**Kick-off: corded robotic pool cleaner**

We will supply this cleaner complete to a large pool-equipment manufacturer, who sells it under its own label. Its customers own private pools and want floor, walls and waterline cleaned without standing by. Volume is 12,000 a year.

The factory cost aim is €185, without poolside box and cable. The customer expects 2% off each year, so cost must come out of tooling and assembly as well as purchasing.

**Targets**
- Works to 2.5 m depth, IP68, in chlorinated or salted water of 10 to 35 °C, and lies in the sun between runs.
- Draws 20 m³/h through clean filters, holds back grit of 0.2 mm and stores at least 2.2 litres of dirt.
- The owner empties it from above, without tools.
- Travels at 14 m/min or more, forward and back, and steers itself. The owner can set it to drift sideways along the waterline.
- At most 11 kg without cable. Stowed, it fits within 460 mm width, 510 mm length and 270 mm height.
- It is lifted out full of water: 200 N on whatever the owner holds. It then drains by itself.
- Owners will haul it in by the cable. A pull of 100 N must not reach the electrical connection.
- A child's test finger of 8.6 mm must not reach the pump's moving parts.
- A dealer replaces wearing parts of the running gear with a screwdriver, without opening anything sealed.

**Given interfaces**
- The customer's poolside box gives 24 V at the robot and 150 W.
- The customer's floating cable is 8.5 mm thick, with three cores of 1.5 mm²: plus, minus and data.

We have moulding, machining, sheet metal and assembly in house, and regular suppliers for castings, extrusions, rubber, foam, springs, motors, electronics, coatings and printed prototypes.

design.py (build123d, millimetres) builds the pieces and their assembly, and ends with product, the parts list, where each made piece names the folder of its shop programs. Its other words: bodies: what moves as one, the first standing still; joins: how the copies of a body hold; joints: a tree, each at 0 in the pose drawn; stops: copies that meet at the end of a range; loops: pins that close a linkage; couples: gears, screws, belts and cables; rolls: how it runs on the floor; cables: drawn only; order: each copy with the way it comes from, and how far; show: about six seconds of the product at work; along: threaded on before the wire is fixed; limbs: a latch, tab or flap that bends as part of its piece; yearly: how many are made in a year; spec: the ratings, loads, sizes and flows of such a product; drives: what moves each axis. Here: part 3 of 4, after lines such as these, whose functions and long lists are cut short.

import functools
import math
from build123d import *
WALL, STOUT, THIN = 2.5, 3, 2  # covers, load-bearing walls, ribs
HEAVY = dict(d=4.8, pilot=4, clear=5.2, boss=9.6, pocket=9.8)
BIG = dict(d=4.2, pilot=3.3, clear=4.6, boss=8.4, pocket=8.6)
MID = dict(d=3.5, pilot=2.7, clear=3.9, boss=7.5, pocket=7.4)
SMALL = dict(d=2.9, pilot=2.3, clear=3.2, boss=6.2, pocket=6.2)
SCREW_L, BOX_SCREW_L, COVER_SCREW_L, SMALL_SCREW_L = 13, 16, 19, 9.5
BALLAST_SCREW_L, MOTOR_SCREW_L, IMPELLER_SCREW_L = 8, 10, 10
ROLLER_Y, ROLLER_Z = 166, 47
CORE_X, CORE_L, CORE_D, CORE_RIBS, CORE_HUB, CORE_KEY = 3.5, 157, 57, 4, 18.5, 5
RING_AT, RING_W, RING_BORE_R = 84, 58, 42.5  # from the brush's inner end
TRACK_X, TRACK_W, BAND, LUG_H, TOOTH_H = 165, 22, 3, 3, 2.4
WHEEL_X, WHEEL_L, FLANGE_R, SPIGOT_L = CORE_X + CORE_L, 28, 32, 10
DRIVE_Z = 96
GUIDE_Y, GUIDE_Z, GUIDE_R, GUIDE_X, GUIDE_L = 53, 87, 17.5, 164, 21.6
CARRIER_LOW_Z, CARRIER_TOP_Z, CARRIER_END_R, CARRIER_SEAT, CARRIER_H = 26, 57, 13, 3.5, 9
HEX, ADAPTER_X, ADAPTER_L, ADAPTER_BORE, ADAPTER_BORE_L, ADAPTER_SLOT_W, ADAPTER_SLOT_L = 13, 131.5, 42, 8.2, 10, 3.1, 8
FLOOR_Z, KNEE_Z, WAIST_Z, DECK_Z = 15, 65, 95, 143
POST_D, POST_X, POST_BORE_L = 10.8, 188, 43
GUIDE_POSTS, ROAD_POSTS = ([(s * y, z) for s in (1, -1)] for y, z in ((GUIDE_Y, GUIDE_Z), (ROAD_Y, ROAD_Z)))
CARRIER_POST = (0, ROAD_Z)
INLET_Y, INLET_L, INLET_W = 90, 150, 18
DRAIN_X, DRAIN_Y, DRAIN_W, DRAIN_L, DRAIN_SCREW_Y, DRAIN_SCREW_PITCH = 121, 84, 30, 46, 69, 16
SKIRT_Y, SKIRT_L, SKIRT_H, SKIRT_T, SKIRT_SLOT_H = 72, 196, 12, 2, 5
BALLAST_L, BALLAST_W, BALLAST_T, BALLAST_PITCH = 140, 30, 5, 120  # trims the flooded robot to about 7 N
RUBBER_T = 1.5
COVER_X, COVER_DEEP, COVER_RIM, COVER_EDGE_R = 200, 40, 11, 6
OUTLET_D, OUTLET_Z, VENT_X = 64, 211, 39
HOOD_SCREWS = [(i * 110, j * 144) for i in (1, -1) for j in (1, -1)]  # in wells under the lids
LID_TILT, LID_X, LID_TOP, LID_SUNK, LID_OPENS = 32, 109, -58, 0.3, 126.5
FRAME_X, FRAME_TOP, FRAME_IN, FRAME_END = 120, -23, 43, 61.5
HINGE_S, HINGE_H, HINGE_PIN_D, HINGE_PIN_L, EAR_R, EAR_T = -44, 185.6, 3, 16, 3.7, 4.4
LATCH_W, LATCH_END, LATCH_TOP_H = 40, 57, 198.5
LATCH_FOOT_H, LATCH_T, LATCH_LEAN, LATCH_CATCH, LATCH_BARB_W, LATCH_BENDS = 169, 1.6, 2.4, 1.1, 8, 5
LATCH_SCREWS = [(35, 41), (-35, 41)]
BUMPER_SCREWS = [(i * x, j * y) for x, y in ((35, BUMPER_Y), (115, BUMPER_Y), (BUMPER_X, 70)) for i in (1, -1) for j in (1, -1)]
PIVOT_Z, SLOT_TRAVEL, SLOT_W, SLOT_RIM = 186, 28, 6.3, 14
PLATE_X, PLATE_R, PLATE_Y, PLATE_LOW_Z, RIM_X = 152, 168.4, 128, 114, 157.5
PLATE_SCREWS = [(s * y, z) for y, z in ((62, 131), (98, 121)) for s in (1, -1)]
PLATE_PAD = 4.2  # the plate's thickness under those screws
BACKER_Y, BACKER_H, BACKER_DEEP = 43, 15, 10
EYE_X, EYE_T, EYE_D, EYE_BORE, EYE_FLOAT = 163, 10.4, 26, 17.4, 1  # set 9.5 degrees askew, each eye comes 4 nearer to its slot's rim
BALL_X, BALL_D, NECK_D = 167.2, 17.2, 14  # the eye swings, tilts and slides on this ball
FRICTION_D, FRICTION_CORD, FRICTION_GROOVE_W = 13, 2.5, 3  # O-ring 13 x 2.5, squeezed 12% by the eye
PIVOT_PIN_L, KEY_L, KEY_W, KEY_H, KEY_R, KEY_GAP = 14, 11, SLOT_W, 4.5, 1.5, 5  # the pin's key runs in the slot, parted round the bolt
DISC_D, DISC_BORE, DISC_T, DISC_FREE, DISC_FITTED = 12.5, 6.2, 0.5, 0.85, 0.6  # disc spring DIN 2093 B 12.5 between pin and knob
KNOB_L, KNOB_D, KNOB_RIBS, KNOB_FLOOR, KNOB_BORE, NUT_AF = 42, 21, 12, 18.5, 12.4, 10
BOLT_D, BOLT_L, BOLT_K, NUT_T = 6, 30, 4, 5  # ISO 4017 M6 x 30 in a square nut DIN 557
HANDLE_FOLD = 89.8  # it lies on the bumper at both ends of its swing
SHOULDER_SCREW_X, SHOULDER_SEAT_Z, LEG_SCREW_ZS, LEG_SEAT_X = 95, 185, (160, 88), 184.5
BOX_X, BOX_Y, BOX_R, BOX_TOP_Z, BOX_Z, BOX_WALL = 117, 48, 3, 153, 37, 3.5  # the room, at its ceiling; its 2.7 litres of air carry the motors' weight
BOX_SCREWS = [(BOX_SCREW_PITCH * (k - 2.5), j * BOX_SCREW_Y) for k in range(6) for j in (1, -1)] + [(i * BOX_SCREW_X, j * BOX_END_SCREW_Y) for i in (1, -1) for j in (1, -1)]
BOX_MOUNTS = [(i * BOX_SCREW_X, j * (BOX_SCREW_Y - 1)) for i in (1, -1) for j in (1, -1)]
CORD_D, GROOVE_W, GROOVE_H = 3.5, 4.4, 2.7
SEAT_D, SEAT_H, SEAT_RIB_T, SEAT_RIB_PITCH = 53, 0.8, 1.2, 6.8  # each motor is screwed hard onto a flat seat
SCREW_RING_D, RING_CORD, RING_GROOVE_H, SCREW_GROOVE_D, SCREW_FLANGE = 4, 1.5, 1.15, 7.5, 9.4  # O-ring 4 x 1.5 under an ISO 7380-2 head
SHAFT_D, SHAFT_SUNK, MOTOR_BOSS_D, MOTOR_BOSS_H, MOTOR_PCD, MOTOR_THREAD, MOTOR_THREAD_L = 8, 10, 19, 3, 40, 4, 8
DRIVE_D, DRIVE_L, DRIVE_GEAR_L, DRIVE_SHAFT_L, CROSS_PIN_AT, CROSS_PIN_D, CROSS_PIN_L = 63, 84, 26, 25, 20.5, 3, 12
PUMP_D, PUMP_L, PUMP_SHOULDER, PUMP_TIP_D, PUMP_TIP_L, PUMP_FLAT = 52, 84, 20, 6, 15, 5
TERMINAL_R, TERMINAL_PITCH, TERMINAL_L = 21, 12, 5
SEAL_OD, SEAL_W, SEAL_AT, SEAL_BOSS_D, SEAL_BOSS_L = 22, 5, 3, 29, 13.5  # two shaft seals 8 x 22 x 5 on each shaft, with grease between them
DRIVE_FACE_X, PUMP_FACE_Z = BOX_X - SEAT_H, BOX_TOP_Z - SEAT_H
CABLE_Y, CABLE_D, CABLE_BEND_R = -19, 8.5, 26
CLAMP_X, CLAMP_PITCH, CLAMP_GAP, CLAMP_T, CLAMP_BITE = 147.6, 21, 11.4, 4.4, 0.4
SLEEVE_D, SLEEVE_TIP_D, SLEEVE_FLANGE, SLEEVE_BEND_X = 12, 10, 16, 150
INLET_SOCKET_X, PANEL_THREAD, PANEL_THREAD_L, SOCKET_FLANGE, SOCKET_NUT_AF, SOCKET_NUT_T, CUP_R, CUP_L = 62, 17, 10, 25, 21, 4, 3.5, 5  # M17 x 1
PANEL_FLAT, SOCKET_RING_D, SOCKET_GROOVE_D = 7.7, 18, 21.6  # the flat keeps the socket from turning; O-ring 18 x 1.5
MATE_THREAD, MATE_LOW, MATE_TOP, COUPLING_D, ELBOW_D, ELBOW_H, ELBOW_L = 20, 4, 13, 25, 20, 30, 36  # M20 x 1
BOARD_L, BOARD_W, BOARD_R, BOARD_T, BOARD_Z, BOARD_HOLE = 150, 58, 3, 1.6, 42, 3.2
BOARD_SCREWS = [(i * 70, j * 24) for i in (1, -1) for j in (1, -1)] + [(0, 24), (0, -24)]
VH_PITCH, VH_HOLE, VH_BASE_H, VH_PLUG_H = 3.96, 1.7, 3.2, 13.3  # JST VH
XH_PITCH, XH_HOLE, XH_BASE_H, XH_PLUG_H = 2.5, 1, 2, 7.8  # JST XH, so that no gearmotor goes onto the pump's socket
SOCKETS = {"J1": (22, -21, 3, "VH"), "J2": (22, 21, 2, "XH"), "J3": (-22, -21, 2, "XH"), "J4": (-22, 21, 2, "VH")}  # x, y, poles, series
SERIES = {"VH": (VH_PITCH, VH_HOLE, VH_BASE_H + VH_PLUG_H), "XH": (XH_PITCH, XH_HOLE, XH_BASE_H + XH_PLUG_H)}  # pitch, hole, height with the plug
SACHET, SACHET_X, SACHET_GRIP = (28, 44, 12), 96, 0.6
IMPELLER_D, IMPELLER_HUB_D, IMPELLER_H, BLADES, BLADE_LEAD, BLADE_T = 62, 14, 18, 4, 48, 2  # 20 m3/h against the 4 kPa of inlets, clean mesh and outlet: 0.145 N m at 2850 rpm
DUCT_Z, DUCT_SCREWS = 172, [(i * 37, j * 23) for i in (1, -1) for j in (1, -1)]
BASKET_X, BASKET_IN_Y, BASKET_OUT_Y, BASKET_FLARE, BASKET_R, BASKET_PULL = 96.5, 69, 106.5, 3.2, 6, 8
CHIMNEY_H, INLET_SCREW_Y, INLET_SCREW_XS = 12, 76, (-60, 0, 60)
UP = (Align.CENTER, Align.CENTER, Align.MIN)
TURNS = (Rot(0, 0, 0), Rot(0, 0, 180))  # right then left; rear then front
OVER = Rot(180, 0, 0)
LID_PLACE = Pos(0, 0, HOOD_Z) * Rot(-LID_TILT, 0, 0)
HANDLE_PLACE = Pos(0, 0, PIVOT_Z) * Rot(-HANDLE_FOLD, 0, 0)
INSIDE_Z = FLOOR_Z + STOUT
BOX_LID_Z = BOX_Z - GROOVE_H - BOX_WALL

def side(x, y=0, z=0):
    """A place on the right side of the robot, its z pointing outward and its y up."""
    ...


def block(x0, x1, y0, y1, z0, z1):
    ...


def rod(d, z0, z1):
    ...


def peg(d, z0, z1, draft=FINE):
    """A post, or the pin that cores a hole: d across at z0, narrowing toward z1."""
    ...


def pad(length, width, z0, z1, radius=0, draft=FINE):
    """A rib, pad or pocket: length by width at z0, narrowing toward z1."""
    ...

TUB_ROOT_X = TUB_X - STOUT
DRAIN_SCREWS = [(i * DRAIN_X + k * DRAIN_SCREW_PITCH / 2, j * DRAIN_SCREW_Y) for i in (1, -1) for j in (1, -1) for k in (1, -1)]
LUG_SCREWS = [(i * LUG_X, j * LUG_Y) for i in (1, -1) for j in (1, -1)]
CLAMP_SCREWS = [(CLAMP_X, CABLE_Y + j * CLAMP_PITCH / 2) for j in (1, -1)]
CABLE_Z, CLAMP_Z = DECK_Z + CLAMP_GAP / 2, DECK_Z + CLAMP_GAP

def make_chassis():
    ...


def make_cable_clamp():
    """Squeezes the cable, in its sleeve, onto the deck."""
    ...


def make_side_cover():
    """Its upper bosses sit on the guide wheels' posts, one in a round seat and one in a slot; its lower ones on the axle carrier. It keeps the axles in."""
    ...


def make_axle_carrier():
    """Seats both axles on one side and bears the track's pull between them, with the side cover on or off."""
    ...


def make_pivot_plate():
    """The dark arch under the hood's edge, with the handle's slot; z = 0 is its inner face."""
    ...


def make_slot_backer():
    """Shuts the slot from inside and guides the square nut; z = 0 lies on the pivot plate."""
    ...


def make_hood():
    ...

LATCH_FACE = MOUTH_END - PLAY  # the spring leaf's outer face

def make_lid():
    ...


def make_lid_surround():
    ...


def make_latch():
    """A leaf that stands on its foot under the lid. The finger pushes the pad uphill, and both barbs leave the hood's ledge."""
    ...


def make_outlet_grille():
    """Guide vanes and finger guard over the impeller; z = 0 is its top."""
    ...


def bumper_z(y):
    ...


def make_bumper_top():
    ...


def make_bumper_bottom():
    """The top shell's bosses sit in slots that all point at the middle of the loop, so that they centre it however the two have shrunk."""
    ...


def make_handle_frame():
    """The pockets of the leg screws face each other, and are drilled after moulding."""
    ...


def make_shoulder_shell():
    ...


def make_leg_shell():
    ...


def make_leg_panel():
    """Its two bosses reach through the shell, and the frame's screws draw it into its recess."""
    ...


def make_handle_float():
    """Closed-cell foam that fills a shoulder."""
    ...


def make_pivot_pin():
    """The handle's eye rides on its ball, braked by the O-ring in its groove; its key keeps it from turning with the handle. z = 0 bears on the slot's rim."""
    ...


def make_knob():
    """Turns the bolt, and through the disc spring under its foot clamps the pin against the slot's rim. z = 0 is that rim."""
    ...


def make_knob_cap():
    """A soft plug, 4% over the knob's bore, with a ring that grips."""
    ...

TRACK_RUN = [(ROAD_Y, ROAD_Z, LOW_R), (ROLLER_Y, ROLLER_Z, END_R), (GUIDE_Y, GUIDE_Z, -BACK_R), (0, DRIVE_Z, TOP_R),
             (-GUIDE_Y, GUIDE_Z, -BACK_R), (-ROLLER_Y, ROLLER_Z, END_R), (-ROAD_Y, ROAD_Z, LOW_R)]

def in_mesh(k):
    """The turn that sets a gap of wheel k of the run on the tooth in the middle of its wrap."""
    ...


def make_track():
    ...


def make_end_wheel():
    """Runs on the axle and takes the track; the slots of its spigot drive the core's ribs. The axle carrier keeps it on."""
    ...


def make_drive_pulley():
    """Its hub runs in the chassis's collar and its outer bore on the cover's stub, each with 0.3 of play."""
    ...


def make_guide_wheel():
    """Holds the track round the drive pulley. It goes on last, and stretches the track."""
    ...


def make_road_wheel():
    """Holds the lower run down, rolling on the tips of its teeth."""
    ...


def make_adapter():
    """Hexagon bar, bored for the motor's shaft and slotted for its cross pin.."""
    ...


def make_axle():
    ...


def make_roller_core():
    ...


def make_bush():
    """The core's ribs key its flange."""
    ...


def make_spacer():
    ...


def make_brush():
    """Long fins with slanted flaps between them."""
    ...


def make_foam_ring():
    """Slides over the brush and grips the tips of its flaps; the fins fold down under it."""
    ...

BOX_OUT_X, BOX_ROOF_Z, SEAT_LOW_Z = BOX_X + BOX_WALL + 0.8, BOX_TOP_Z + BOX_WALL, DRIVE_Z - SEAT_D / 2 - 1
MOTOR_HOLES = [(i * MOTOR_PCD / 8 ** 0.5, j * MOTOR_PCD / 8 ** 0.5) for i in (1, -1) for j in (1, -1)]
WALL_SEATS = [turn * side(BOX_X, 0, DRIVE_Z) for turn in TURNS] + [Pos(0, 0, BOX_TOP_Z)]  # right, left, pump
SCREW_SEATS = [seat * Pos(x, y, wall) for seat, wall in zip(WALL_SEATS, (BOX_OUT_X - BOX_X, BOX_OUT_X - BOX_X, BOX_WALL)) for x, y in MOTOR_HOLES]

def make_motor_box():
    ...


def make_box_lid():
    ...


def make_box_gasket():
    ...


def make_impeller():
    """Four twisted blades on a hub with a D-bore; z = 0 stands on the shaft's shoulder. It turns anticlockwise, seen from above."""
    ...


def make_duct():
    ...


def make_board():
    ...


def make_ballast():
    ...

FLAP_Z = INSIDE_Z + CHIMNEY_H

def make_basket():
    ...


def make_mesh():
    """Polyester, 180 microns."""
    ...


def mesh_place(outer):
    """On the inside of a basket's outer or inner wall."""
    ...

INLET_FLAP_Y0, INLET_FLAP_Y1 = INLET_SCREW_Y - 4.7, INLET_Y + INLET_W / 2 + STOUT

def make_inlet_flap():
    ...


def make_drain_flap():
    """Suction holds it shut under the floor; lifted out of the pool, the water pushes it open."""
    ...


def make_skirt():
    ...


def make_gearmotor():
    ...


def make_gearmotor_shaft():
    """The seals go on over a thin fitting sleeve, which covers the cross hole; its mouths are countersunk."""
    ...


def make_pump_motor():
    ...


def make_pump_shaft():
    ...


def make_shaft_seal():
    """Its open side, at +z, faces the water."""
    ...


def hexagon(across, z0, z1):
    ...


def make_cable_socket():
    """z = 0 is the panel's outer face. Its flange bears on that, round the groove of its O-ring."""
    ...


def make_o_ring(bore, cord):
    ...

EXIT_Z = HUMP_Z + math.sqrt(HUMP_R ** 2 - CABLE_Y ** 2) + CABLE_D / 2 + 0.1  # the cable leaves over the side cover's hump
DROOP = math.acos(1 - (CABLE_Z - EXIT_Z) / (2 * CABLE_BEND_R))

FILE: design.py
def make_cable_sleeve():
    """Bend relief, as it lies: its flange behind the tub's wall, its square neck under the clamp, its tail out through the pivot plate. z = 0 is where the tail begins."""
    wall = TUB_ROOT_X - SLEEVE_BEND_X - 0.2
    bends = [Pos(0, -CABLE_BEND_R) * Rot(math.degrees(DROOP) * k / 4, 0, 0) * Pos(0, CABLE_BEND_R) for k in range(5)]
    with BuildPart() as sleeve:
        for start, end, mode in ((SLEEVE_D, SLEEVE_TIP_D, Mode.ADD), (CABLE_D, CABLE_D, Mode.SUBTRACT)):
            for k, bend in enumerate(bends):
                with BuildSketch(Plane(bend)):
                    Circle((start + (end - start) * k / 4) / 2)
            loft(mode=mode)
        add([pad(SLEEVE_D + 0.2, SLEEVE_D + 0.2, wall, 0, 2), rod(SLEEVE_FLANGE, wall - THIN, wall)])
        add([rod(CABLE_D, wall - THIN, 0), peg(CABLE_D + 2, wall - THIN, wall + THIN, 15)], mode=Mode.SUBTRACT)
    return sleeve.part


def make_socket_nut():
    with BuildPart() as nut:
        add(hexagon(SOCKET_NUT_AF, 0, SOCKET_NUT_T))
        add(rod(PANEL_THREAD, 0, SOCKET_NUT_T), mode=Mode.SUBTRACT)
    return nut.part


def make_cable_plug():
    """Angled, with a fluted coupling nut and a gland; it stands on the socket's origin."""
    with BuildPart() as plug:
        add(rod(COUPLING_D, MATE_LOW, MATE_TOP + 5))
        with PolarLocations(COUPLING_D / 2 + 0.5, 12):
            add(rod(3, MATE_LOW, MATE_TOP + 5), mode=Mode.SUBTRACT)
        add(rod(ELBOW_D, MATE_TOP, ELBOW_H + ELBOW_D / 2))
        fillet(plug.edges().group_by(Axis.Z)[-1], 4)
        with Locations(side(0, 0, ELBOW_H)):
            add([rod(ELBOW_D - 4, 0, ELBOW_L - 2), hexagon(ELBOW_D - 2, ELBOW_L - 14, ELBOW_L - 4), peg(ELBOW_D - 3, ELBOW_L - 4, ELBOW_L, 25)])
            add(rod(CABLE_D, ELBOW_L - 14, ELBOW_L), mode=Mode.SUBTRACT)
        add(rod(MATE_THREAD, MATE_LOW, MATE_TOP), mode=Mode.SUBTRACT)
    return plug.part


def make_socket(poles):
    """JST VH header with its locking wall."""
    with BuildPart() as socket:
        Box(poles * VH_PITCH, 6.8, VH_BASE_H, align=UP)
        add(block(-poles * VH_PITCH / 2 + 1.2, poles * VH_PITCH / 2 - 1.2, -4.9, -3.3, 0, 9.4))
        with GridLocations(VH_PITCH, 0, poles, 1):
            add(block(-0.57, 0.57, -0.57, 0.57, -3.7, 10.9))
    return socket.part


def make_plug(poles):
    """JST VH housing with its crimped contacts."""
    with BuildPart() as plug:
        Box(poles * VH_PITCH, 6.4, VH_PLUG_H, align=UP)
        add([block(-2, 2, -6.2, -3, 8, 10), block(-2, 2, -6.2, -5, 2, 8)])
        with GridLocations(VH_PITCH, 0, poles, 1):
            Box(1.1, 1.1, 8, align=UP, mode=Mode.SUBTRACT)
    return plug.part


def make_drive_socket():
    """JST XH header, two poles, with its shroud."""
    with BuildPart() as socket:
        Box(XH_PITCH + 4.9, 5.75, 7, align=UP)
        with Locations((0, 0, XH_BASE_H)):
            Box(XH_PITCH + 3.3, 4.2, 7, align=UP, mode=Mode.SUBTRACT)
        with GridLocations(XH_PITCH, 0, 2, 1):
            add(block(-0.32, 0.32, -0.32, 0.32, -3.4, 6.4))
    return socket.part


def make_drive_plug():
    """JST XH housing with its crimped contacts."""
    with BuildPart() as plug:
        Box(XH_PITCH + 3.2, 4.1, XH_PLUG_H, align=UP)
        add(block(-3.65, 3.65, -2.05, 2.05, XH_PLUG_H - 1.2, XH_PLUG_H))
        with GridLocations(XH_PITCH, 0, 2, 1):
            Box(0.6, 0.6, 5, align=UP, mode=Mode.SUBTRACT)
    return plug.part


def make_desiccant():
    with BuildPart() as sachet:
        Box(*SACHET, align=UP)
        fillet(sachet.edges(), 4)
    return sachet.part


def make_screw(d, length, head, high, point):
    """A pan head screw with a cross recess: z = 0 bears on the work."""
    with BuildPart() as screw:
        with BuildSketch(Plane.XZ):
            with BuildLine():
                Polyline((0.3 * head, high), (0, high), (0, -length), (d * (0.1 if point else 0.39), -length), (d / 2, d * (0.8 if point else 0.12) - length), (d / 2, 0), (head / 2, 0), (head / 2, 0.45 * high))
                TangentArc((head / 2, 0.45 * high), (0.3 * head, high), tangent=(0, 1))
            make_face()
        revolve(axis=Axis.Z)
        with BuildSketch(Plane.XY.offset(high)):
            Rectangle(0.5 * head, 0.12 * head)
            Rectangle(0.12 * head, 0.5 * head)
        extrude(amount=-0.5 * high, mode=Mode.SUBTRACT)
    return screw.part


def make_motor_screw():
    """A flanged button head with a hexagon socket: z = 0 bears on the work."""
    with BuildPart() as screw:
        add(rod(MOTOR_THREAD, -MOTOR_SCREW_L, 0))
        chamfer(screw.edges().group_by(Axis.Z)[0], 0.4)
        with BuildSketch(Plane.XZ):
            with BuildLine():
                Polyline((1.7, 2.2), (0, 2.2), (0, 0), (SCREW_FLANGE / 2, 0), (SCREW_FLANGE / 2, 0.8), (3.6, 0.8))
                RadiusArc((3.6, 0.8), (1.7, 2.2), -4)
            make_face()
        revolve(axis=Axis.Z)
        add(hexagon(2.5, 0.7, 2.2), mode=Mode.SUBTRACT)
    return screw.part


def make_tapping_screw(size, length):
    return make_screw(size["d"], length, 1.9 * size["d"], 0.83 * size["d"], True)


def make_spring_pin(d, length, wall):
    """As it sits in its hole."""
    with BuildPart() as pin:
        Cylinder(d / 2, length, align=UP)
        chamfer(pin.edges().filter_by(GeomType.CIRCLE), wall / 2)
        Cylinder(d / 2 - wall, length, align=UP, mode=Mode.SUBTRACT)
        Box(d, 0.12 * d, length, align=(Align.MIN, Align.CENTER, Align.MIN), mode=Mode.SUBTRACT)
    return pin.part


def make_pivot_bolt():
    with BuildPart() as bolt:
        add(rod(BOLT_D, 0, -BOLT_L))
        chamfer(bolt.edges().group_by(Axis.Z)[0], 0.6)
        add(hexagon(NUT_AF, 0, BOLT_K))
    return bolt.part


def make_pivot_spring():
    """At its free height: its outer edge stands on z = 0."""
    with BuildPart() as disc:
        with BuildSketch(Plane.XZ):
            Polygon((DISC_D / 2, 0), (DISC_D / 2, DISC_T), (DISC_BORE / 2, DISC_FREE), (DISC_BORE / 2, DISC_FREE - DISC_T), align=None)
        revolve(axis=Axis.Z)
    return disc.part


def make_pivot_nut():
    with BuildPart() as nut:
        Box(NUT_AF, NUT_AF, NUT_T, align=UP)
        add(rod(BOLT_D, 0, NUT_T), mode=Mode.SUBTRACT)
    return nut.part


# ---------------------------------------------------------------- places

# The four half rollers: right rear, right front, left front, left rear. Each is turned to mesh with its track.
HALVES = [turn * side(0, TRACK_RUN[k][0], ROLLER_Z) * in_mesh(k) for turn in TURNS for k in (1, 5)]
HALF_NAMES = ["right rear", "right front", "left front", "left rear"]
DRIVES = [turn * side(0, 0, DRIVE_Z) * in_mesh(3) for turn in TURNS]
GUIDES = [turn * side(GUIDE_X + GUIDE_L / 2, y, GUIDE_Z) for turn in TURNS for y in (GUIDE_Y, -GUIDE_Y)]
ROADS = [turn * side(GUIDE_X + GUIDE_L / 2, y, z) for turn in TURNS for y, z in ROAD_POSTS]
FACES = [seat * Pos(0, 0, -SEAT_H) for seat in WALL_SEATS]
LIDS = [turn * LID_PLACE for turn in TURNS]
SHOULDERS = [HANDLE_PLACE * turn for turn in TURNS]
PIVOTS = [turn * side(0, 0, PIVOT_Z) for turn in TURNS]
DRAINS = [turn * Pos(x, DRAIN_Y, FLOOR_Z - RUBBER_T) for turn in TURNS for x in (DRAIN_X, -DRAIN_X)]
SOCKET_PLACE = Pos(INLET_SOCKET_X, CABLE_Y, BOX_ROOF_Z)
BOARD_TOP_Z = BOARD_Z + BOARD_T
SUPPLY_SOCKET, *DRIVE_SOCKETS, MOTOR_SOCKET = (Pos(x, y, BOARD_TOP_Z) for x, y, _, _ in SOCKETS.values())
lift = lambda z: Pos(0, 0, z)

if __name__ == "__main__":
    cover, plate, backer, lid, surround, latch = make_side_cover(), make_pivot_plate(), make_slot_backer(), make_lid(), make_lid_surround(), make_latch()
    shell, leg, panel, foam = make_shoulder_shell(), make_leg_shell(), make_leg_panel(), make_handle_float()
    pivot_pin, disc, knob, cap, bolt, nut = make_pivot_pin(), make_pivot_spring(), make_knob(), make_knob_cap(), make_pivot_bolt(), make_pivot_nut()
    track, wheel, pulley, guide, adapter, axle = make_track(), make_end_wheel(), make_drive_pulley(), make_guide_wheel(), make_adapter(), make_axle()
    core, bush, spacer, brush, ring = make_roller_core(), make_bush(), make_spacer(), make_brush(), make_foam_ring()
    gearmotor, shaft, seal, socket, plug = make_gearmotor(), make_gearmotor_shaft(), make_shaft_seal(), make_drive_socket(), make_drive_plug()
    road, carrier = make_road_wheel(), make_axle_carrier()
    screw_ring, friction_ring = make_o_ring(SCREW_RING_D, RING_CORD), make_o_ring(FRICTION_D, FRICTION_CORD)
    basket, mesh, inlet, drain, skirt = make_basket(), make_mesh(), make_inlet_flap(), make_drain_flap(), make_skirt()
    big, long, mid = make_tapping_screw(BIG, SCREW_L), make_tapping_screw(HEAVY, COVER_SCREW_L), make_tapping_screw(MID, SCREW_L)
    box_screw, small = make_tapping_screw(MID, BOX_SCREW_L), make_tapping_screw(SMALL, SMALL_SCREW_L)
    motor_screw, ballast_screw = make_motor_screw(), make_screw(MOTOR_THREAD, BALLAST_SCREW_L, 8, 3.1, False)
    hinge_pin, cross_pin = make_spring_pin(HINGE_PIN_D, HINGE_PIN_L, 0.3), make_spring_pin(CROSS_PIN_D, CROSS_PIN_L, 0.6)
    assembly = Compound(children=[
        Location() * make_chassis(),  # Chassis-1
        lift(INSIDE_Z) * make_ballast(),  # Ballast-1
        *[Pos(i * BALLAST_PITCH / 2, 0, FLOOR_Z) * OVER * ballast_screw for i in (1, -1)],  # Ballast screw
        *[place * drain for place in DRAINS],  # Drain flap
        *[Pos(x, y, FLOOR_Z - RUBBER_T) * OVER * small for x, y in DRAIN_SCREWS],  # Drain screw
        *[turn * Pos(0, SKIRT_Y + SKIRT_T / 2, FLOOR_Z - SKIRT_H / 2) * Rot(90, 0, 0) * skirt for turn in TURNS],  # Skirt
        Location() * make_motor_box(),  # Motor box-1
        Location() * make_box_lid(),  # Box lid-1
        lift(BOX_Z - GROOVE_H / 2) * make_box_gasket(),  # Box gasket-1
        *[Pos(x, y, BOX_LID_Z) * OVER * box_screw for x, y in BOX_SCREWS],  # Box screw
        *[Pos(x, y, BOX_Z + BOX_WALL) * big for x, y in BOX_MOUNTS],  # Mount screw
        *[face * gearmotor for face in FACES[:2]],  # Gearmotor
        *[place * lift(DRIVE_FACE_X) * shaft for place in DRIVES],  # Gearmotor shaft
        FACES[2] * TURNS[1] * make_pump_motor(),  # Pump motor-1

        FACES[2] * make_pump_shaft(),  # Pump shaft-1
        *[seat * lift(SEAL_AT + k * SEAL_W) * seal for seat in WALL_SEATS for k in (0, 1)],  # Shaft seal
        *[seat * motor_screw for seat in SCREW_SEATS],  # Motor screw
        *[seat * lift(-RING_GROOVE_H / 2) * screw_ring for seat in SCREW_SEATS],  # Screw ring
        SOCKET_PLACE * make_cable_socket(),  # Cable socket-1
        SOCKET_PLACE * lift(RING_GROOVE_H / 2) * make_o_ring(SOCKET_RING_D, RING_CORD),  # Socket ring-1
        SOCKET_PLACE * lift(-BOX_WALL - SOCKET_NUT_T) * make_socket_nut(),  # Socket nut-1
        SOCKET_PLACE * make_cable_plug(),  # Cable plug-1
        side(SLEEVE_BEND_X, CABLE_Y, CABLE_Z) * make_cable_sleeve(),  # Cable sleeve-1
        Pos(CLAMP_X, CABLE_Y, CLAMP_Z) * make_cable_clamp(),  # Cable clamp-1
        *[Pos(x, y, CLAMP_Z + CLAMP_T) * mid for x, y in CLAMP_SCREWS],  # Clamp screw
        lift(BOARD_Z) * make_board(),  # Controller board-1
        *[Pos(x, y, BOARD_TOP_Z) * small for x, y in BOARD_SCREWS],  # Board screw
        SUPPLY_SOCKET * make_socket(3),  # Supply socket-1
        SUPPLY_SOCKET * lift(VH_BASE_H) * make_plug(3),  # Supply plug-1
        MOTOR_SOCKET * make_socket(2),  # Motor socket-1
        MOTOR_SOCKET * lift(VH_BASE_H) * make_plug(2),  # Motor plug-1
        *[place * socket for place in DRIVE_SOCKETS],  # Drive socket
        *[place * lift(XH_BASE_H) * plug for place in DRIVE_SOCKETS],  # Drive plug
        Pos(SACHET_X, 0, BOX_LID_Z + BOX_WALL) * make_desiccant(),  # Desiccant-1
        FACES[2] * lift(PUMP_SHOULDER) * make_impeller(),  # Impeller-1
        FACES[2] * lift(PUMP_SHOULDER + IMPELLER_H) * make_screw(3, IMPELLER_SCREW_L, 5.6, 2.4, False),  # Impeller screw-1
        Location() * make_duct(),  # Duct-1
        *[Pos(x, y, DUCT_Z + STOUT) * mid for x, y in DUCT_SCREWS],  # Duct screw
        lift(OUTLET_Z) * make_outlet_grille(),  # Outlet grille-1
        *[place * Pos(0, CROSS_PIN_L / 2, DRIVE_FACE_X + CROSS_PIN_AT) * Rot(90, 0, 0) * cross_pin for place in DRIVES],  # Cross pin
        *[place * lift(ADAPTER_X) * adapter for place in DRIVES],  # Adapter
        *[place * lift(WHEEL_X) * pulley for place in DRIVES],  # Drive pulley
        *[place * guide for place in GUIDES],  # Guide wheel
        *[place * road for place in ROADS],  # Road wheel
        *[turn * side(TRACK_X) * track for turn in TURNS],  # Track
        *[turn * side(0, ROLLER_Y, ROLLER_Z) * axle for turn in TURNS],  # Axle
        *[turn * side(0, ROLLER_Y, ROLLER_Z) * spacer for turn in TURNS],  # Spacer
        *[place * lift(CORE_X) * core for place in HALVES],  # Roller core
        *[place * end * bush for place in HALVES for end in (lift(CORE_X), lift(WHEEL_X) * OVER)],  # Bush
        *[place * lift(CORE_X + 1) * brush for place in HALVES],  # Brush
        *[place * lift(CORE_X + 1 + RING_AT) * ring for place in HALVES],  # Foam ring
        *[place * lift(WHEEL_X) * wheel for place in HALVES],  # End wheel
        *[turn * side(POST_X) * carrier for turn in TURNS],  # Axle carrier
        *[turn * side(POST_X + CARRIER_SEAT, *CARRIER_POST) * long for turn in TURNS],  # Carrier screw
        *[turn * side(COVER_X) * cover for turn in TURNS],  # Side cover
        *[turn * side(POST_X + seat + WALL, y, z) * long for turn in TURNS for posts, seat in ((GUIDE_POSTS, 0), (ROAD_POSTS, CARRIER_SEAT)) for y, z in posts],  # Cover screw
        *[turn * side(PLATE_X) * plate for turn in TURNS],  # Pivot plate
        *[turn * side(PLATE_X + PLATE_PAD, y, z) * big for turn in TURNS for y, z in PLATE_SCREWS],  # Plate screw
        *[place * lift(PLATE_X) * backer for place in PIVOTS],  # Slot backer
        *[place * Pos(y, 0, PLATE_X + STOUT) * mid for place in PIVOTS for y in (BACKER_Y, -BACKER_Y)],  # Backer screw
        Location() * make_bumper_top(),  # Bumper top-1
        Location() * make_bumper_bottom(),  # Bumper bottom-1
        *[Pos(x, y, bumper_z(y) - 3 - WALL) * OVER * mid for x, y in BUMPER_SCREWS],  # Bumper screw
        *[Pos(x, y, DECK_Z + STOUT) * mid for x, y in LUG_SCREWS],  # Lug screw
        Location() * make_hood(),  # Hood-1
        *[Pos(x, y, DECK_Z + STOUT) * mid for x, y in HOOD_SCREWS],  # Hood screw
        *[place * lid for place in LIDS],  # Lid
        *[place * surround for place in LIDS],  # Lid surround
        *[place * latch for place in LIDS],  # Latch
        *[place * Pos(x, y, LATCH_FOOT_H - WALL) * OVER * small for place in LIDS for x, y in LATCH_SCREWS],  # Latch screw
        *[place * side(x, HINGE_S, HINGE_H) * hinge_pin for place in LIDS for x in (LID_X - EAR_T, EAR_T - LID_X - HINGE_PIN_L)],  # Hinge pin
        *[turn * basket for turn in TURNS],  # Basket
        *[turn * mesh_place(outer) * mesh for turn in TURNS for outer in (False, True)],  # Mesh
        *[turn * lift(FLAP_Z) * inlet for turn in TURNS],  # Inlet flap
        *[turn * Pos(x, INLET_SCREW_Y, FLAP_Z + RUBBER_T) * small for turn in TURNS for x in INLET_SCREW_XS],  # Inlet screw
        HANDLE_PLACE * make_handle_frame(),  # Handle frame-1
        *[place * shell for place in SHOULDERS],  # Shoulder shell
        *[place * leg for place in SHOULDERS],  # Leg shell
        *[place * panel for place in SHOULDERS],  # Leg panel
        *[place * foam for place in SHOULDERS],  # Handle float
        *[place * Pos(SHOULDER_SCREW_X, 0, SHOULDER_SEAT_Z) * OVER * long for place in SHOULDERS],  # Shoulder screw
        *[place * side(LEG_SEAT_X, 0, z) * OVER * mid for place in SHOULDERS for z in LEG_SCREW_ZS],  # Leg screw
        *[place * lift(RIM_X + KNOB_FLOOR) * bolt for place in PIVOTS],  # Pivot bolt
        *[place * lift(RIM_X) * pivot_pin for place in PIVOTS],  # Pivot pin
        *[place * lift(RIM_X + PIVOT_PIN_L - (DISC_FREE - DISC_FITTED) / 2) * disc for place in PIVOTS],  # Pivot spring
        *[place * lift(RIM_X) * knob for place in PIVOTS],  # Knob
        *[place * lift(BALL_X) * friction_ring for place in PIVOTS],  # Friction ring
        *[place * lift(PLATE_X - NUT_T) * nut for place in PIVOTS],  # Pivot nut
        *[place * lift(RIM_X + KNOB_L) * cap for place in PIVOTS],  # Knob cap
    ])


# ---------------------------------------------------------------- product


def named(piece, *numbers):
    return [f"{piece}-{n}" for n in numbers]


def every(piece, count, first=1):
    return named(piece, *range(first, first + count))


def point(place, *xyz):
    return [round(v, 2) for v in (place * Pos(*xyz)).position]


def way(place, *xyz):
    return [round(v, 4) for v in (place * Pos(*xyz)).position - place.position]


def made(piece, material, finish, **more):
    return {piece: {"folder": piece.lower().replace(" ", "_"), "material": material, "finish": finish, **more}}


def stainless(piece, standard):
    return {piece: {"bought": standard, "material": "stainless steel 316", "finish": "stainless steel"}}


def tapping(size, length, *pieces):
    return {piece: stainless(piece, f"TAPPING {size['d']}x{length}")[piece] for piece in pieces}


def o_ring(piece, bore, cord):
    return {piece: {"bought": f"ORING {bore}x{cord}", "material": "rubber EPDM", "finish": "black rubber"}}


def thread(d, pitch, start, end, male=False):
    return {"male": male, "d": d, "pitch": pitch, "from": start, "to": end}


def put(copies, direction, travel, **more):
    return {"put": [copies] if isinstance(copies, str) else copies, "from": list(direction), "travel": travel, **more}


WHITE, CHARCOAL, GRAPHITE, BLACK, IVORY = "#ececf0 plastic", "#4a4b4c plastic", "#404548 plastic", "#2a2b2d plastic", "#e8e6dc plastic"
GEARMOTOR = "geared DC motor 63 mm, 15.8 V, 57.81:1, 49 rpm, 1.27 N m, 0.8 A, ball bearings, shaft with a hard-chromed seal land"
PUMP_MOTOR = "DC motor 52 mm, 24 V, 50 W, 2850 rpm, 3.3 A, ball bearings, internal fan, class F, thermal cut-out 120 C, shaft with a hard-chromed seal land"
FACE_THREADS = [thread(MOTOR_THREAD, 0.7, [x, y, 0], [x, y, -MOTOR_THREAD_L]) for x, y in MOTOR_HOLES]
PUMP_END = PUMP_SHOULDER + PUMP_TIP_L
ABOVE, BELOW, OUTWARD = (0, 0, 1), (0, 0, -1), ((1, 0, 0), (-1, 0, 0))
SIDES, ENDS = ("right", "left"), ("rear", "front")

PIECES = {
    **made("Chassis", "ABS", BLACK), **made("Side cover", "ASA", CHARCOAL), **made("Pivot plate", "ASA", BLACK), **made("Slot backer", "ABS", "#b4b6b8 plastic"),
    **made("Hood", "ASA", WHITE), **made("Lid", "PC", "#1596d2 clear"), **made("Lid surround", "ASA", "#55595c plastic"), **made("Latch", "acetal (POM)", "#55595c plastic"),
    **made("Outlet grille", "ASA", WHITE), **made("Bumper top", "ASA", "#343537 plastic"), **made("Bumper bottom", "ASA", "#343537 plastic"),
    **made("Handle frame", "ASA", WHITE), **made("Shoulder shell", "ASA", GRAPHITE), **made("Leg shell", "ASA", GRAPHITE),
    **made("Leg panel", "ASA", "#dcdcde plastic"), **made("Handle float", "foam", "white foam"),
    **made("Pivot pin", "acetal (POM)", WHITE), **made("Knob", "acetal (POM)", WHITE), **made("Knob cap", "TPE", "#ececf0 rubber"),
    **made("Track", "TPU", "#8c8a80 rubber"), **made("End wheel", "acetal (POM)", IVORY), **made("Drive pulley", "acetal (POM)", IVORY), **made("Guide wheel", "acetal (POM)", IVORY),
    **made("Road wheel", "acetal (POM)", BLACK), **made("Axle carrier", "PP-GF30", BLACK),
    **made("Adapter", "stainless steel 316", "stainless steel"), **made("Axle", "stainless steel 316", "stainless steel"),
    **made("Roller core", "ABS", "grey plastic"), **made("Bush", "acetal (POM)", IVORY), **made("Spacer", "acetal (POM)", IVORY),
    **made("Brush", "TPE", "#8f87a6 rubber"), **made("Foam ring", "foam", "#585856 foam"),
    **made("Motor box", "PP-GF30", BLACK), **made("Box lid", "PP-GF30", BLACK), **made("Box gasket", "rubber EPDM", "black rubber"),
    **made("Impeller", "PA6-GF30", "#d8d8d4 plastic"), **made("Duct", "ABS", WHITE), **made("Controller board", "FR4", "green"),
    **made("Cable clamp", "PA6-GF30", BLACK),
    **made("Ballast", "stainless steel 316", "stainless steel", threads=[thread(MOTOR_THREAD, 0.7, [i * BALLAST_PITCH / 2, 0, 0], [i * BALLAST_PITCH / 2, 0, BALLAST_T]) for i in (1, -1)]),
    **made("Basket", "PP", WHITE), **made("Mesh", "fabric", "#e4e8e8 fabric"),
    **made("Inlet flap", "rubber EPDM", "grey rubber"), **made("Drain flap", "rubber EPDM", "black rubber"), **made("Skirt", "rubber EPDM", "black rubber"),
    "Gearmotor": {"bought": GEARMOTOR, "material": "steel and copper", "finish": "grey zinc steel", "grams": 950, "threads": FACE_THREADS},
    "Gearmotor shaft": {"bought": GEARMOTOR, "material": "stainless steel 316", "finish": "stainless steel", "grams": 14},
    "Pump motor": {"bought": PUMP_MOTOR, "material": "steel and copper", "finish": "blackened steel", "grams": 640, "threads": FACE_THREADS},
    "Pump shaft": {"bought": PUMP_MOTOR, "material": "stainless steel 316", "finish": "stainless steel", "grams": 15, "threads": [thread(3, 0.5, [0, 0, PUMP_END], [0, 0, PUMP_END - IMPELLER_SCREW_L])]},
    "Shaft seal": {"bought": "rotary shaft seal 8 x 22 x 5, twin lip, nbr, stainless spring, greased", "material": "rubber", "finish": "black rubber", "grams": 3.5},
    "Cable socket": {"bought": "sealed panel socket, M17 x 1 with a flat, 3 poles, 10 A, IP68", "material": "pa6", "finish": "black plastic", "grams": 8,
                     "threads": [thread(PANEL_THREAD, 1, [0, 0, 0], [0, 0, -PANEL_THREAD_L], True), thread(MATE_THREAD, 1, [0, 0, MATE_LOW], [0, 0, MATE_TOP], True)]},
    **o_ring("Socket ring", SOCKET_RING_D, RING_CORD), **o_ring("Screw ring", SCREW_RING_D, RING_CORD), **o_ring("Friction ring", FRICTION_D, FRICTION_CORD),
    "Cable sleeve": {"bought": "bend relief sleeve with a flange and a square neck, for cable 8.5 mm, EPDM", "material": "rubber", "finish": "black rubber", "grams": 2},
    "Socket nut": {"bought": "locknut M17 x 1 for a panel socket, nylon", "material": "pa6", "finish": "black plastic", "grams": 1, "threads": [thread(PANEL_THREAD, 1, [0, 0, 0], [0, 0, SOCKET_NUT_T])]},
    "Cable plug": {"bought": "sealed angled cable plug with gland, 3 poles, 10 A, cable 6 to 10 mm, IP68", "material": "pa6", "finish": "black plastic", "grams": 20,
                   "threads": [thread(MATE_THREAD, 1, [0, 0, MATE_LOW], [0, 0, MATE_TOP])]},
    "Supply socket": {"bought": "header JST VH B3P-VH, 10 A", "material": "pa6", "finish": "white plastic", "grams": 1},
    "Supply plug": {"bought": "plug JST VH VHR-3N, 10 A", "material": "pa6", "finish": "white plastic", "grams": 1.5},
    "Motor socket": {"bought": "header JST VH B2P-VH, 10 A", "material": "pa6", "finish": "white plastic", "grams": 0.7},
    "Motor plug": {"bought": "plug JST VH VHR-2N, 10 A", "material": "pa6", "finish": "white plastic", "grams": 1},
    "Drive socket": {"bought": "header JST XH B2B-XH-A, 3 A", "material": "pa6", "finish": "white plastic", "grams": 0.3},
    "Drive plug": {"bought": "plug JST XH XHP-2, 3 A", "material": "pa6", "finish": "white plastic", "grams": 0.3},
    "Desiccant": {"bought": "silica gel in a non-woven sachet, 10 g", "material": "felt", "finish": "#c8a070 fabric", "grams": 10},
    "Pivot nut": {"bought": "square nut M6, DIN 557, stainless A4", "material": "stainless steel 316", "finish": "stainless steel", "grams": 3, "threads": [thread(BOLT_D, 1, [0, 0, 0], [0, 0, NUT_T])]},
    **stainless("Pivot bolt", f"ISO4017 M{BOLT_D}x{BOLT_L}"),
    "Pivot spring": {"bought": f"disc spring DIN 2093 B, {DISC_D} x {DISC_BORE} x {DISC_T}, 270 N, stainless", "material": "stainless spring steel 301", "finish": "stainless steel", "grams": 0.36, "flexible": True},
    "Hinge pin": {"bought": f"slotted spring pin ISO 13337 {HINGE_PIN_D} x {HINGE_PIN_L}, light duty, stainless", "material": "stainless spring steel 301", "finish": "stainless steel", "grams": 0.31, "flexible": True},
    "Cross pin": {"bought": f"slotted spring pin ISO 8752 {CROSS_PIN_D} x {CROSS_PIN_L}, heavy duty, stainless", "material": "stainless spring steel 301", "finish": "stainless steel", "grams": 0.39, "flexible": True},
    "Motor screw": {"bought": f"flanged button head screw ISO 7380-2 M{MOTOR_THREAD} x {MOTOR_SCREW_L}, stainless A4, with locking patch", "material": "stainless steel 316", "finish": "stainless steel",
                    "grams": 1.6, "threads": [thread(MOTOR_THREAD, 0.7, [0, 0, 0], [0, 0, -MOTOR_SCREW_L], True)]},
    **stainless("Ballast screw", f"ISO7045 M4x{BALLAST_SCREW_L}"), **stainless("Impeller screw", f"ISO7045 M3x{IMPELLER_SCREW_L}"),
    **tapping(BIG, SCREW_L, "Mount screw", "Plate screw"), **tapping(HEAVY, COVER_SCREW_L, "Cover screw", "Carrier screw", "Shoulder screw"), **tapping(MID, BOX_SCREW_L, "Box screw"),
    **tapping(MID, SCREW_L, "Duct screw", "Backer screw", "Bumper screw", "Lug screw", "Hood screw", "Leg screw", "Clamp screw"),
    **tapping(SMALL, SMALL_SCREW_L, "Drain screw", "Board screw", "Latch screw", "Inlet screw"),
}

BODIES = {"chassis": ["Chassis-1"], "impeller": ["Pump shaft-1", "Impeller-1", "Impeller screw-1"],
          "handle": ["Handle frame-1", *[c for p in ("Shoulder shell", "Leg shell", "Leg panel", "Handle float", "Shoulder screw") for c in every(p, 2)], *every("Leg screw", 4)]}
JOINS = [["Desiccant-1", "Box lid-1", "press"], *[[seal, "Motor box-1", "press"] for seal in every("Shaft seal", 6)]]
HEADERS, PLUGS = ([f"Supply {part}-1", f"Motor {part}-1", *every(f"Drive {part}", 2)] for part in ("socket", "plug"))
JOINS += [join for header, plug in zip(HEADERS, PLUGS) for join in ([header, "Controller board-1", "solder"], [plug, header, "press"])]
JOINTS = [{"name": "pump", "type": "hinge", "on": "chassis", "moves": "impeller", "at": [0, 0, PUMP_FACE_Z], "axis": [0, 0, 1]}]
COUPLES, LIMBS, STOPS = [], [], []
for k, (hand, end) in enumerate(zip(SIDES, ENDS)):
    n = k + 1
    BODIES[f"{hand} pulley"] = [f"{p}-{n}" for p in ("Gearmotor shaft", "Cross pin", "Adapter", "Drive pulley")]
    BODIES[f"{hand} pivot"] = [f"{p}-{n}" for p in ("Pivot bolt", "Pivot pin", "Pivot spring", "Knob", "Friction ring", "Pivot nut", "Knob cap")]
    BODIES[f"{end} lid"] = [f"Lid-{n}", f"Lid surround-{n}", f"Latch-{n}", *every("Latch screw", 2, 2 * k + 1), *every("Hinge pin", 2, 2 * k + 1)]
    BODIES[f"{end} basket"] = [f"Basket-{n}", f"Inlet flap-{n}", *every("Mesh", 2, 2 * k + 1), *every("Inlet screw", 3, 3 * k + 1)]
    JOINS += [[f"Cross pin-{n}", f"Gearmotor shaft-{n}", "press"], [f"Knob cap-{n}", f"Knob-{n}", "press"], [f"Leg shell-{n}", f"Shoulder shell-{n}", "glue"],
              [f"Lid surround-{n}", f"Lid-{n}", "snap"], [f"Skirt-{n}", "Chassis-1", "press"],
              *[[pin, f"Lid-{n}", "press"] for pin in every("Hinge pin", 2, 2 * k + 1)], *[[cloth, f"Basket-{n}", "overmould"] for cloth in every("Mesh", 2, 2 * k + 1)]]
    JOINTS += [
        {"name": f"{hand} drive", "type": "hinge", "on": "chassis", "moves": f"{hand} pulley", "at": point(DRIVES[k], 0, 0, DRIVE_FACE_X), "axis": [1, 0, 0]},
        {"name": f"{hand} slot", "type": "slide", "on": "chassis", "moves": f"{hand} pivot", "at": point(PIVOTS[k], 0, 0, RIM_X), "axis": [0, 1, 0], "range": [-SLOT_TRAVEL, SLOT_TRAVEL],
         "after": {"handle": HANDLE_FOLD}, "holds_by": [f"Pivot pin-{n}", f"Pivot plate-{n}"]},
        {"name": f"{end} lid", "type": "hinge", "on": "chassis", "moves": f"{end} lid", "at": point(LIDS[k], 0, HINGE_S, HINGE_H), "axis": way(LIDS[k], 1, 0, 0), "range": [0, LID_OPENS],
         "after": {"handle": HANDLE_FOLD, f"{end} latch": LATCH_BENDS}, "holds_by": [f"Latch-{n}", "Hood-1"]},
        {"name": f"{end} basket", "type": "slide", "on": "chassis", "moves": f"{end} basket", "at": point(TURNS[k], 0, INLET_Y, INSIDE_Z), "axis": way(TURNS[k] * Rot(-BASKET_PULL, 0, 0), 0, 0, 1), "range": [0, 200],
         "after": {"handle": HANDLE_FOLD, f"{end} latch": LATCH_BENDS, f"{end} lid": LID_OPENS}, "comes_out": True, "holds_by": "hand"},
    ]
    LIMBS += [
        {"name": f"{end} latch", "of": f"Latch-{n}", "box": [[-LATCH_W / 2 - 9, FRAME_IN - 1, LATCH_FOOT_H + 0.5], [LATCH_W / 2 + 9, LATCH_END + 1, LATCH_TOP_H + 1]],
         "at": point(LIDS[k], 0, LATCH_FACE - LATCH_LEAN - LATCH_T / 2, LATCH_FOOT_H + 0.5), "axis": way(LIDS[k], 1, 0, 0), "range": [0, LATCH_BENDS]},
        {"name": f"{end} inlet", "of": f"Inlet flap-{n}", "box": [[-INLET_L, INLET_Y - INLET_W / 2, -1], [INLET_L, INLET_FLAP_Y1 + 1, RUBBER_T + 1]],
         "at": point(TURNS[k], 0, INLET_Y - INLET_W / 2, FLAP_Z + RUBBER_T), "axis": way(TURNS[k], 1, 0, 0), "range": [0, 60]},
    ]
    STOPS += [{"joint": f"{hand} slot", "at": at, "between": [f"Pivot pin-{n}", f"Pivot plate-{n}"]} for at in (-SLOT_TRAVEL, SLOT_TRAVEL)]
    STOPS += [{"joint": f"{end} lid", "at": at, "between": [f"Lid-{n}", "Hood-1"]} for at in (0, LID_OPENS)]
    STOPS += [{"joint": f"{end} basket", "at": 0, "between": [f"Basket-{n}", "Chassis-1"]}]
for k, name in enumerate(HALF_NAMES):
    n, hand = k + 1, k // 2
    BODIES[f"{name} roller"] = [*[f"{p}-{n}" for p in ("Roller core", "Brush", "Foam ring", "End wheel")], *every("Bush", 2, 2 * k + 1)]
    BODIES[f"{name} guide"], BODIES[f"{name} road wheel"] = [f"Guide wheel-{n}"], [f"Road wheel-{n}"]
    JOINS += [[f"Brush-{n}", f"Roller core-{n}", "press"], [f"Foam ring-{n}", f"Brush-{n}", "press"]]
    JOINTS += [{"name": f"{name} roller", "type": "hinge", "on": "chassis", "moves": f"{name} roller", "at": point(HALVES[k], 0, 0, WHEEL_X), "axis": [1, 0, 0]},
               {"name": f"{name} guide", "type": "hinge", "on": "chassis", "moves": f"{name} guide", "at": point(GUIDES[k], 0, 0, 0), "axis": [1, 0, 0]},
               {"name": f"{name} road wheel", "type": "hinge", "on": "chassis", "moves": f"{name} road wheel", "at": point(ROADS[k], 0, 0, 0), "axis": [1, 0, 0]}]
    belt = {"drive": f"{SIDES[hand]} drive", "belt": f"Track-{hand + 1}"}
    COUPLES += [{"follows": f"{name} roller", "between": [f"End wheel-{n}", f"Drive pulley-{hand + 1}"], **belt},
                {"follows": f"{name} guide", "between": [f"Guide wheel-{n}", f"Drive pulley-{hand + 1}"], "crossed": True, **belt},
                {"follows": f"{name} road wheel", "between": [f"Road wheel-{n}", f"Drive pulley-{hand + 1}"], **belt}]
    LIMBS += [{"name": f"drain {n}", "of": f"Drain flap-{n}", "box": [[-DRAIN_W, DRAIN_SCREW_Y - DRAIN_Y + 5, -1], [DRAIN_W, DRAIN_L, RUBBER_T + 1]],
               "at": point(DRAINS[k], 0, DRAIN_SCREW_Y - DRAIN_Y + 5, 0), "axis": way(DRAINS[k], -1, 0, 0), "range": [0, 18]}]
# The two friction rings brake the handle by 0.5 N m: in air it stays where it is set within 30 degrees of upright, and in the water its floats still raise it
JOINTS += [{"name": "handle", "type": "hinge", "on": "right pivot", "moves": "handle", "at": [EYE_X + EYE_T / 2, 0, PIVOT_Z], "axis": [1, 0, 0], "range": [0, 2 * HANDLE_FOLD],
            "holds_by": ["Friction ring-1", "Handle frame-1"]}]
STOPS += [{"joint": "handle", "at": at, "between": ["Handle frame-1", "Bumper top-1"]} for at in (0, 2 * HANDLE_FOLD)]


def sealing_steps(k, out):
    """A motor's four screws, each with its O-ring, and the two seals of its shaft."""
    return [put(every("Screw ring", 4, 4 * k + 1), out, 20), put(every("Motor screw", 4, 4 * k + 1), out, 20), *[put(seal, out, 40) for seal in every("Shaft seal", 2, 2 * k + 1)]]


def motor_steps(k):
    """A gearmotor goes up into the box, then outward until its shaft passes the wall."""
    n, inward = k + 1, -OUTWARD[k][0] * (DRIVE_SHAFT_L + 2)
    return [{"put": [f"Gearmotor-{n}", f"Gearmotor shaft-{n}"], "path": [[inward, 0, 0], [0, 0, -120]]}, *sealing_steps(k, OUTWARD[k]), put(f"Cross pin-{n}", way(DRIVES[k], 0, 1, 0), 15)]


def half_roller_steps(k):
    n, out = k + 1, OUTWARD[k // 2]
    return [{"group": HALF_NAMES[k], "steps": [{"put": [f"Roller core-{n}"]}, put(f"Bush-{2 * k + 1}", OUTWARD[1 - k // 2], 20), put(f"Bush-{2 * k + 2}", out, 20),
                                               put(f"Brush-{n}", out, 170), put(f"Foam ring-{n}", out, 80), put(f"End wheel-{n}", out, 20)]},
            put(f"@{HALF_NAMES[k]}", out, 200)]


def roller_steps(k, halves):
    return [{"group": f"{ENDS[k]} roller", "steps": [{"put": [f"Axle-{k + 1}"]}, put(f"Spacer-{k + 1}", OUTWARD[0], 210), *[step for half in halves for step in half_roller_steps(half)]]},
            put(f"@{ENDS[k]} roller", OUTWARD[1], 30)]


def carrier_steps(k):
    return [put(every("Road wheel", 2, 2 * k + 1), OUTWARD[k], 35), put(f"Axle carrier-{k + 1}", OUTWARD[k], 30), put(f"Carrier screw-{k + 1}", OUTWARD[k], 30)]


def cover_steps(k):
    return [put(f"Side cover-{k + 1}", OUTWARD[k], 50), put(every("Cover screw", 4, 4 * k + 1), OUTWARD[k], 30)]


def plate_steps(k):
    n, out, inward = k + 1, OUTWARD[k], OUTWARD[1 - k]
    return [{"group": f"{SIDES[k]} plate", "steps": [{"put": [f"Pivot plate-{n}"]}, put(f"Pivot nut-{n}", inward, 15), put(f"Slot backer-{n}", inward, 15), put(every("Backer screw", 2, 2 * k + 1), out, 20)]},
            put(f"@{SIDES[k]} plate", ABOVE, 80), put(every("Plate screw", 4, 4 * k + 1), out, 20)]


def lid_steps(k):
    n, out, inward = k + 1, way(LIDS[k], 0, 0, 1), way(LIDS[k], 0, 0, -1)
    return [{"group": f"{ENDS[k]} lid", "steps": [{"put": [f"Lid-{n}"]}, put(f"Lid surround-{n}", out, 25), put(f"Latch-{n}", inward, 40), put(every("Latch screw", 2, 2 * k + 1), inward, 15)]},
            put(f"@{ENDS[k]} lid", ABOVE, 50, turn={"at": point(LIDS[k], 0, HINGE_S, HINGE_H), "axis": way(LIDS[k], 1, 0, 0), "angle": 110}),
            *[{"put": [f"Hinge pin-{2 * k + m}"], "path": [way(LIDS[k], x, 0, 0), [0, 0, -90]]} for m, x in ((1, -HINGE_PIN_L - 2), (2, HINGE_PIN_L + 2))]]


def basket_steps(k):
    n = k + 1
    return [{"group": f"{ENDS[k]} basket", "steps": [{"put": [f"Basket-{n}"]}, put(every("Mesh", 2, 2 * k + 1), ABOVE, 200), put(f"Inlet flap-{n}", ABOVE, 200), put(every("Inlet screw", 3, 3 * k + 1), ABOVE, 200)]},
            put(f"@{ENDS[k]} basket", way(TURNS[k] * Rot(-BASKET_PULL, 0, 0), 0, 0, 1), 150)]


def shoulder_steps(k):
    n, place = k + 1, SHOULDERS[k]
    return [{"group": f"{SIDES[k]} shoulder", "steps": [{"put": [f"Shoulder shell-{n}"]}, put(f"Leg shell-{n}", OUTWARD[k], 30),
                                                        put(f"Handle float-{n}", way(place * Rot(0, 55, 0), 0, 0, -1), 60), put(f"Leg panel-{n}", OUTWARD[k], 30)]},
            put(f"@{SIDES[k]} shoulder", way(place * Rot(0, 55, 0), 0, 0, 1), 70), put(f"Shoulder screw-{n}", way(place, 0, 0, -1), 20), put(every("Leg screw", 2, 2 * k + 1), OUTWARD[1 - k], 35)]


def knob_steps(k):
    n = k + 1
    return [{"group": f"{SIDES[k]} pin", "steps": [{"put": [f"Pivot pin-{n}"]}, put(f"Friction ring-{n}", OUTWARD[1 - k], 20)]},
            *[put(copy, OUTWARD[k], 45) for copy in (f"@{SIDES[k]} pin", f"Pivot spring-{n}", f"Knob-{n}", f"Pivot bolt-{n}", f"Knob cap-{n}")]]


ORDER = [
    {"put": ["Chassis-1"]}, put("Ballast-1", ABOVE, 140), put(every("Ballast screw", 2), BELOW, 15),
    put(every("Drain flap", 4), BELOW, 15), put(every("Drain screw", 8), BELOW, 15), put(every("Skirt", 2), BELOW, 15),
    {"group": "motor unit", "steps": [
        {"put": ["Motor box-1"]}, put("Socket ring-1", ABOVE, 15), put("Cable socket-1", ABOVE, 20), put("Socket nut-1", BELOW, 130), *motor_steps(0), *motor_steps(1),
        put(["Pump motor-1", "Pump shaft-1"], BELOW, 160), *sealing_steps(2, ABOVE),
        # the leads are plugged in with the lid 100 below the box; their loops fold up beside the motors as it closes
        {"group": "box lid", "steps": [
            {"put": ["Box lid-1"]}, put("Box gasket-1", ABOVE, 15), put("Desiccant-1", ABOVE, 15),
            {"group": "board", "steps": [{"put": ["Controller board-1"]}, put(HEADERS, ABOVE, 15)]}, put("@board", ABOVE, 15),
            put(every("Board screw", len(BOARD_SCREWS)), ABOVE, 15), put(PLUGS, ABOVE, 15)]},
        put("@box lid", BELOW, 100), put(every("Box screw", len(BOX_SCREWS)), BELOW, 20),
        put("Impeller-1", ABOVE, 25), put("Impeller screw-1", ABOVE, 15), put("Duct-1", ABOVE, 35), put(every("Duct screw", 4), ABOVE, 50)]},
    put("@motor unit", ABOVE, 130), put(every("Mount screw", 4), ABOVE, 130), put("Outlet grille-1", ABOVE, 15),
    put("Cable plug-1", ABOVE, 20), put("Cable sleeve-1", ABOVE, 20), put("Cable clamp-1", ABOVE, 15), put(every("Clamp screw", 2), ABOVE, 20),
    {"group": "bumper", "steps": [{"put": ["Bumper top-1"]}, put("Bumper bottom-1", BELOW, 40), put(every("Bumper screw", len(BUMPER_SCREWS)), BELOW, 30)]},
    put("@bumper", ABOVE, 100), put(every("Lug screw", 4), ABOVE, 20), *plate_steps(0), *plate_steps(1), *basket_steps(0), *basket_steps(1),
    {"group": "hood", "steps": [{"put": ["Hood-1"]}, put(every("Hood screw", 4), ABOVE, 40), *lid_steps(0), *lid_steps(1)]}, put("@hood", ABOVE, 90),
    *[put(f"{piece}-{k + 1}", OUTWARD[k], 65) for k in (0, 1) for piece in ("Adapter", "Drive pulley")],
    *carrier_steps(0), *roller_steps(0, (0, 3)), *roller_steps(1, (1, 2)), *carrier_steps(1),
    *[step for k in (0, 1) for step in (put(f"Track-{k + 1}", OUTWARD[k], 40), put(every("Guide wheel", 2, 2 * k + 1), OUTWARD[k], 35), *cover_steps(k))],
    {"group": "handle", "steps": [{"put": ["Handle frame-1"]}, *shoulder_steps(0), *shoulder_steps(1)]}, put("@handle", ABOVE, 80), *knob_steps(0), *knob_steps(1),
]

LEAD_D, LOOP_Y, LOOP_X, LOOP_R = 1.8, 40, 85, 12  # each lead has a service loop between a gearmotor and the box's wall


def lead(colour, stations, turn=TURNS[0]):
    return {"d": LEAD_D, "finish": f"{colour} plastic", "through": [["chassis", point(turn, *at), way(turn, *toward)] for at, toward in stations]}


def pole(socket, k):
    x, y, poles, series = SOCKETS[socket]
    pitch, _, high = SERIES[series]
    return (x + (k - (poles - 1) / 2) * pitch, y, BOARD_TOP_Z + high)


def loop(sign, y, z_out, z_back, wider):
    """Out along the wall at one height, round, and back at another."""
    return [((sign * 50, y, z_out), (sign, 0, 0)), ((sign * LOOP_X, y, z_out), (sign, 0, 0)), ((sign * (LOOP_X + LOOP_R + wider), y, (z_out + z_back) / 2), (0, 0, math.copysign(1, z_back - z_out))),
            ((sign * LOOP_X, y, z_back), (-sign, 0, 0)), ((sign * 50, y, z_back), (-sign, 0, 0))]

def gearmotor_lead(k, pin):
    at, y = point(FACES[0], TERMINAL_R, (0.5 - pin) * TERMINAL_PITCH, -DRIVE_L - TERMINAL_L), LOOP_Y + 2.5 * pin
    end = pole("J2", 1 - pin)
    return lead(("black", "red")[pin], [(at, (-1, 0, 0)), ((20, 30, at[2]), (0, 1, 0)), *loop(1, y, at[2], 70 + 3 * pin, 3 * pin), ((end[0] + 4, 30, 68 + 3 * pin), (-0.5, -0.8, -0.3)), (end, BELOW)], TURNS[k])


def pump_lead(pin):
    at, y = (-TERMINAL_R, (pin - 0.5) * -TERMINAL_PITCH, PUMP_FACE_Z - PUMP_L - TERMINAL_L), LOOP_Y + 2.5 * pin
    end = pole("J4", pin)
    return lead(("red", "black")[pin], [(at, BELOW), ((-30 - 2 * pin, at[1] + 2, 54 + 2.5 * pin), (-0.9, 0.4, 0)), ((-38 - 3 * pin, 25, 56 + 2.5 * pin), (0, 1, 0)), *loop(-1, y, 60 + 2.5 * pin, 84 + 2.5 * pin, 0),
                                        ((end[0] - 4, 30, 76 + 3 * pin), (0.4, -0.6, -0.7)), (end, BELOW)])


def supply_core(k):
    cup, y = point(SOCKET_PLACE * Rot(0, 0, 120 * k), CUP_R, 0, -PANEL_THREAD_L - CUP_L), -LOOP_Y - 2.5 * (k - 1)
    end = pole("J1", 2 - k)
    return lead(("red", "black", "white")[k], [(cup, BELOW), ((cup[0] + 2, cup[1] - 8, 128.5), (0.3, -0.9, -0.3)), *loop(1, y, 118, 84, 16)[1:], ((end[0] + 4, -31, 75), (-0.4, 0.6, -0.7)), (end, BELOW)])


# From the plug down to the clamp, under the bumper and out. The cable is 18 m long, with floats and a swivel; only its end is drawn
ELBOW_END = point(SOCKET_PLACE, ELBOW_L, 0, ELBOW_H)
DIVE, DROOP_L = math.acos(1 - (ELBOW_END[2] - CABLE_Z) / (2 * CABLE_BEND_R)), CABLE_BEND_R * math.sin(DROOP)
CABLE_WAY = [(ELBOW_END[0], ELBOW_END[2], 0), ((ELBOW_END[0] + CLAMP_X) / 2, (ELBOW_END[2] + CABLE_Z) / 2, DIVE), (CLAMP_X, CABLE_Z, 0), (SLEEVE_BEND_X, CABLE_Z, 0),
             (SLEEVE_BEND_X + DROOP_L, (CABLE_Z + EXIT_Z) / 2, DROOP), (SLEEVE_BEND_X + 2 * DROOP_L, EXIT_Z, 0), (COVER_X + 2, EXIT_Z, 0), (COVER_X + 40, EXIT_Z - 12, 0.5)]

# Rails. +24V: 24 V at the robot, 4.3 A, from the poolside box (150 W, 26 V, isolated; it trips at 5.8 A and stays off), through the floating cable
#              (3 x 1.5 mm2: plus, minus, data), the sealed plug, J1 and the 6.3 A fuse F1.
#        +3V3: 15 mA from regulator U1, for controller U2, tilt sensor U3 and amplifier U7, which are on the board.
# Data: one wire at 24 V through LIN transceiver U6, which bears the 1.2 V that the minus core drops, and a short to either other core.
# Right gearmotor: 1.5 A fuse F10, bridge U4, J2, red and black lead. Left gearmotor: F20, U5, J3, likewise. Both run at 66% duty (15.8 V), 0.8 A;
#              the bridges limit a stall to 1.5 A, and the controller then reverses.
# Pump motor: switch Q1 with freewheel diode, shunt and amplifier U7, J4, red and black lead, 3.2 A. The controller holds it to 3.3 A as the filters fill, and its
#              own cut-out opens if Q1 should stick; a low current means that the robot is out of the water.
# There are no brakes or encoders. The stop key is on the poolside box and cuts +24V.
CABLES = [
    {"d": CABLE_D, "finish": "#1c9be0 rubber", "through": [["chassis", [round(x, 2), CABLE_Y, round(z, 2)], [round(math.cos(dive), 3), 0, round(-math.sin(dive), 3)]] for x, z, dive in CABLE_WAY]},
    *[supply_core(k) for k in range(3)], *[gearmotor_lead(k, pin) for k in (0, 1) for pin in (0, 1)], pump_lead(0), pump_lead(1),
]
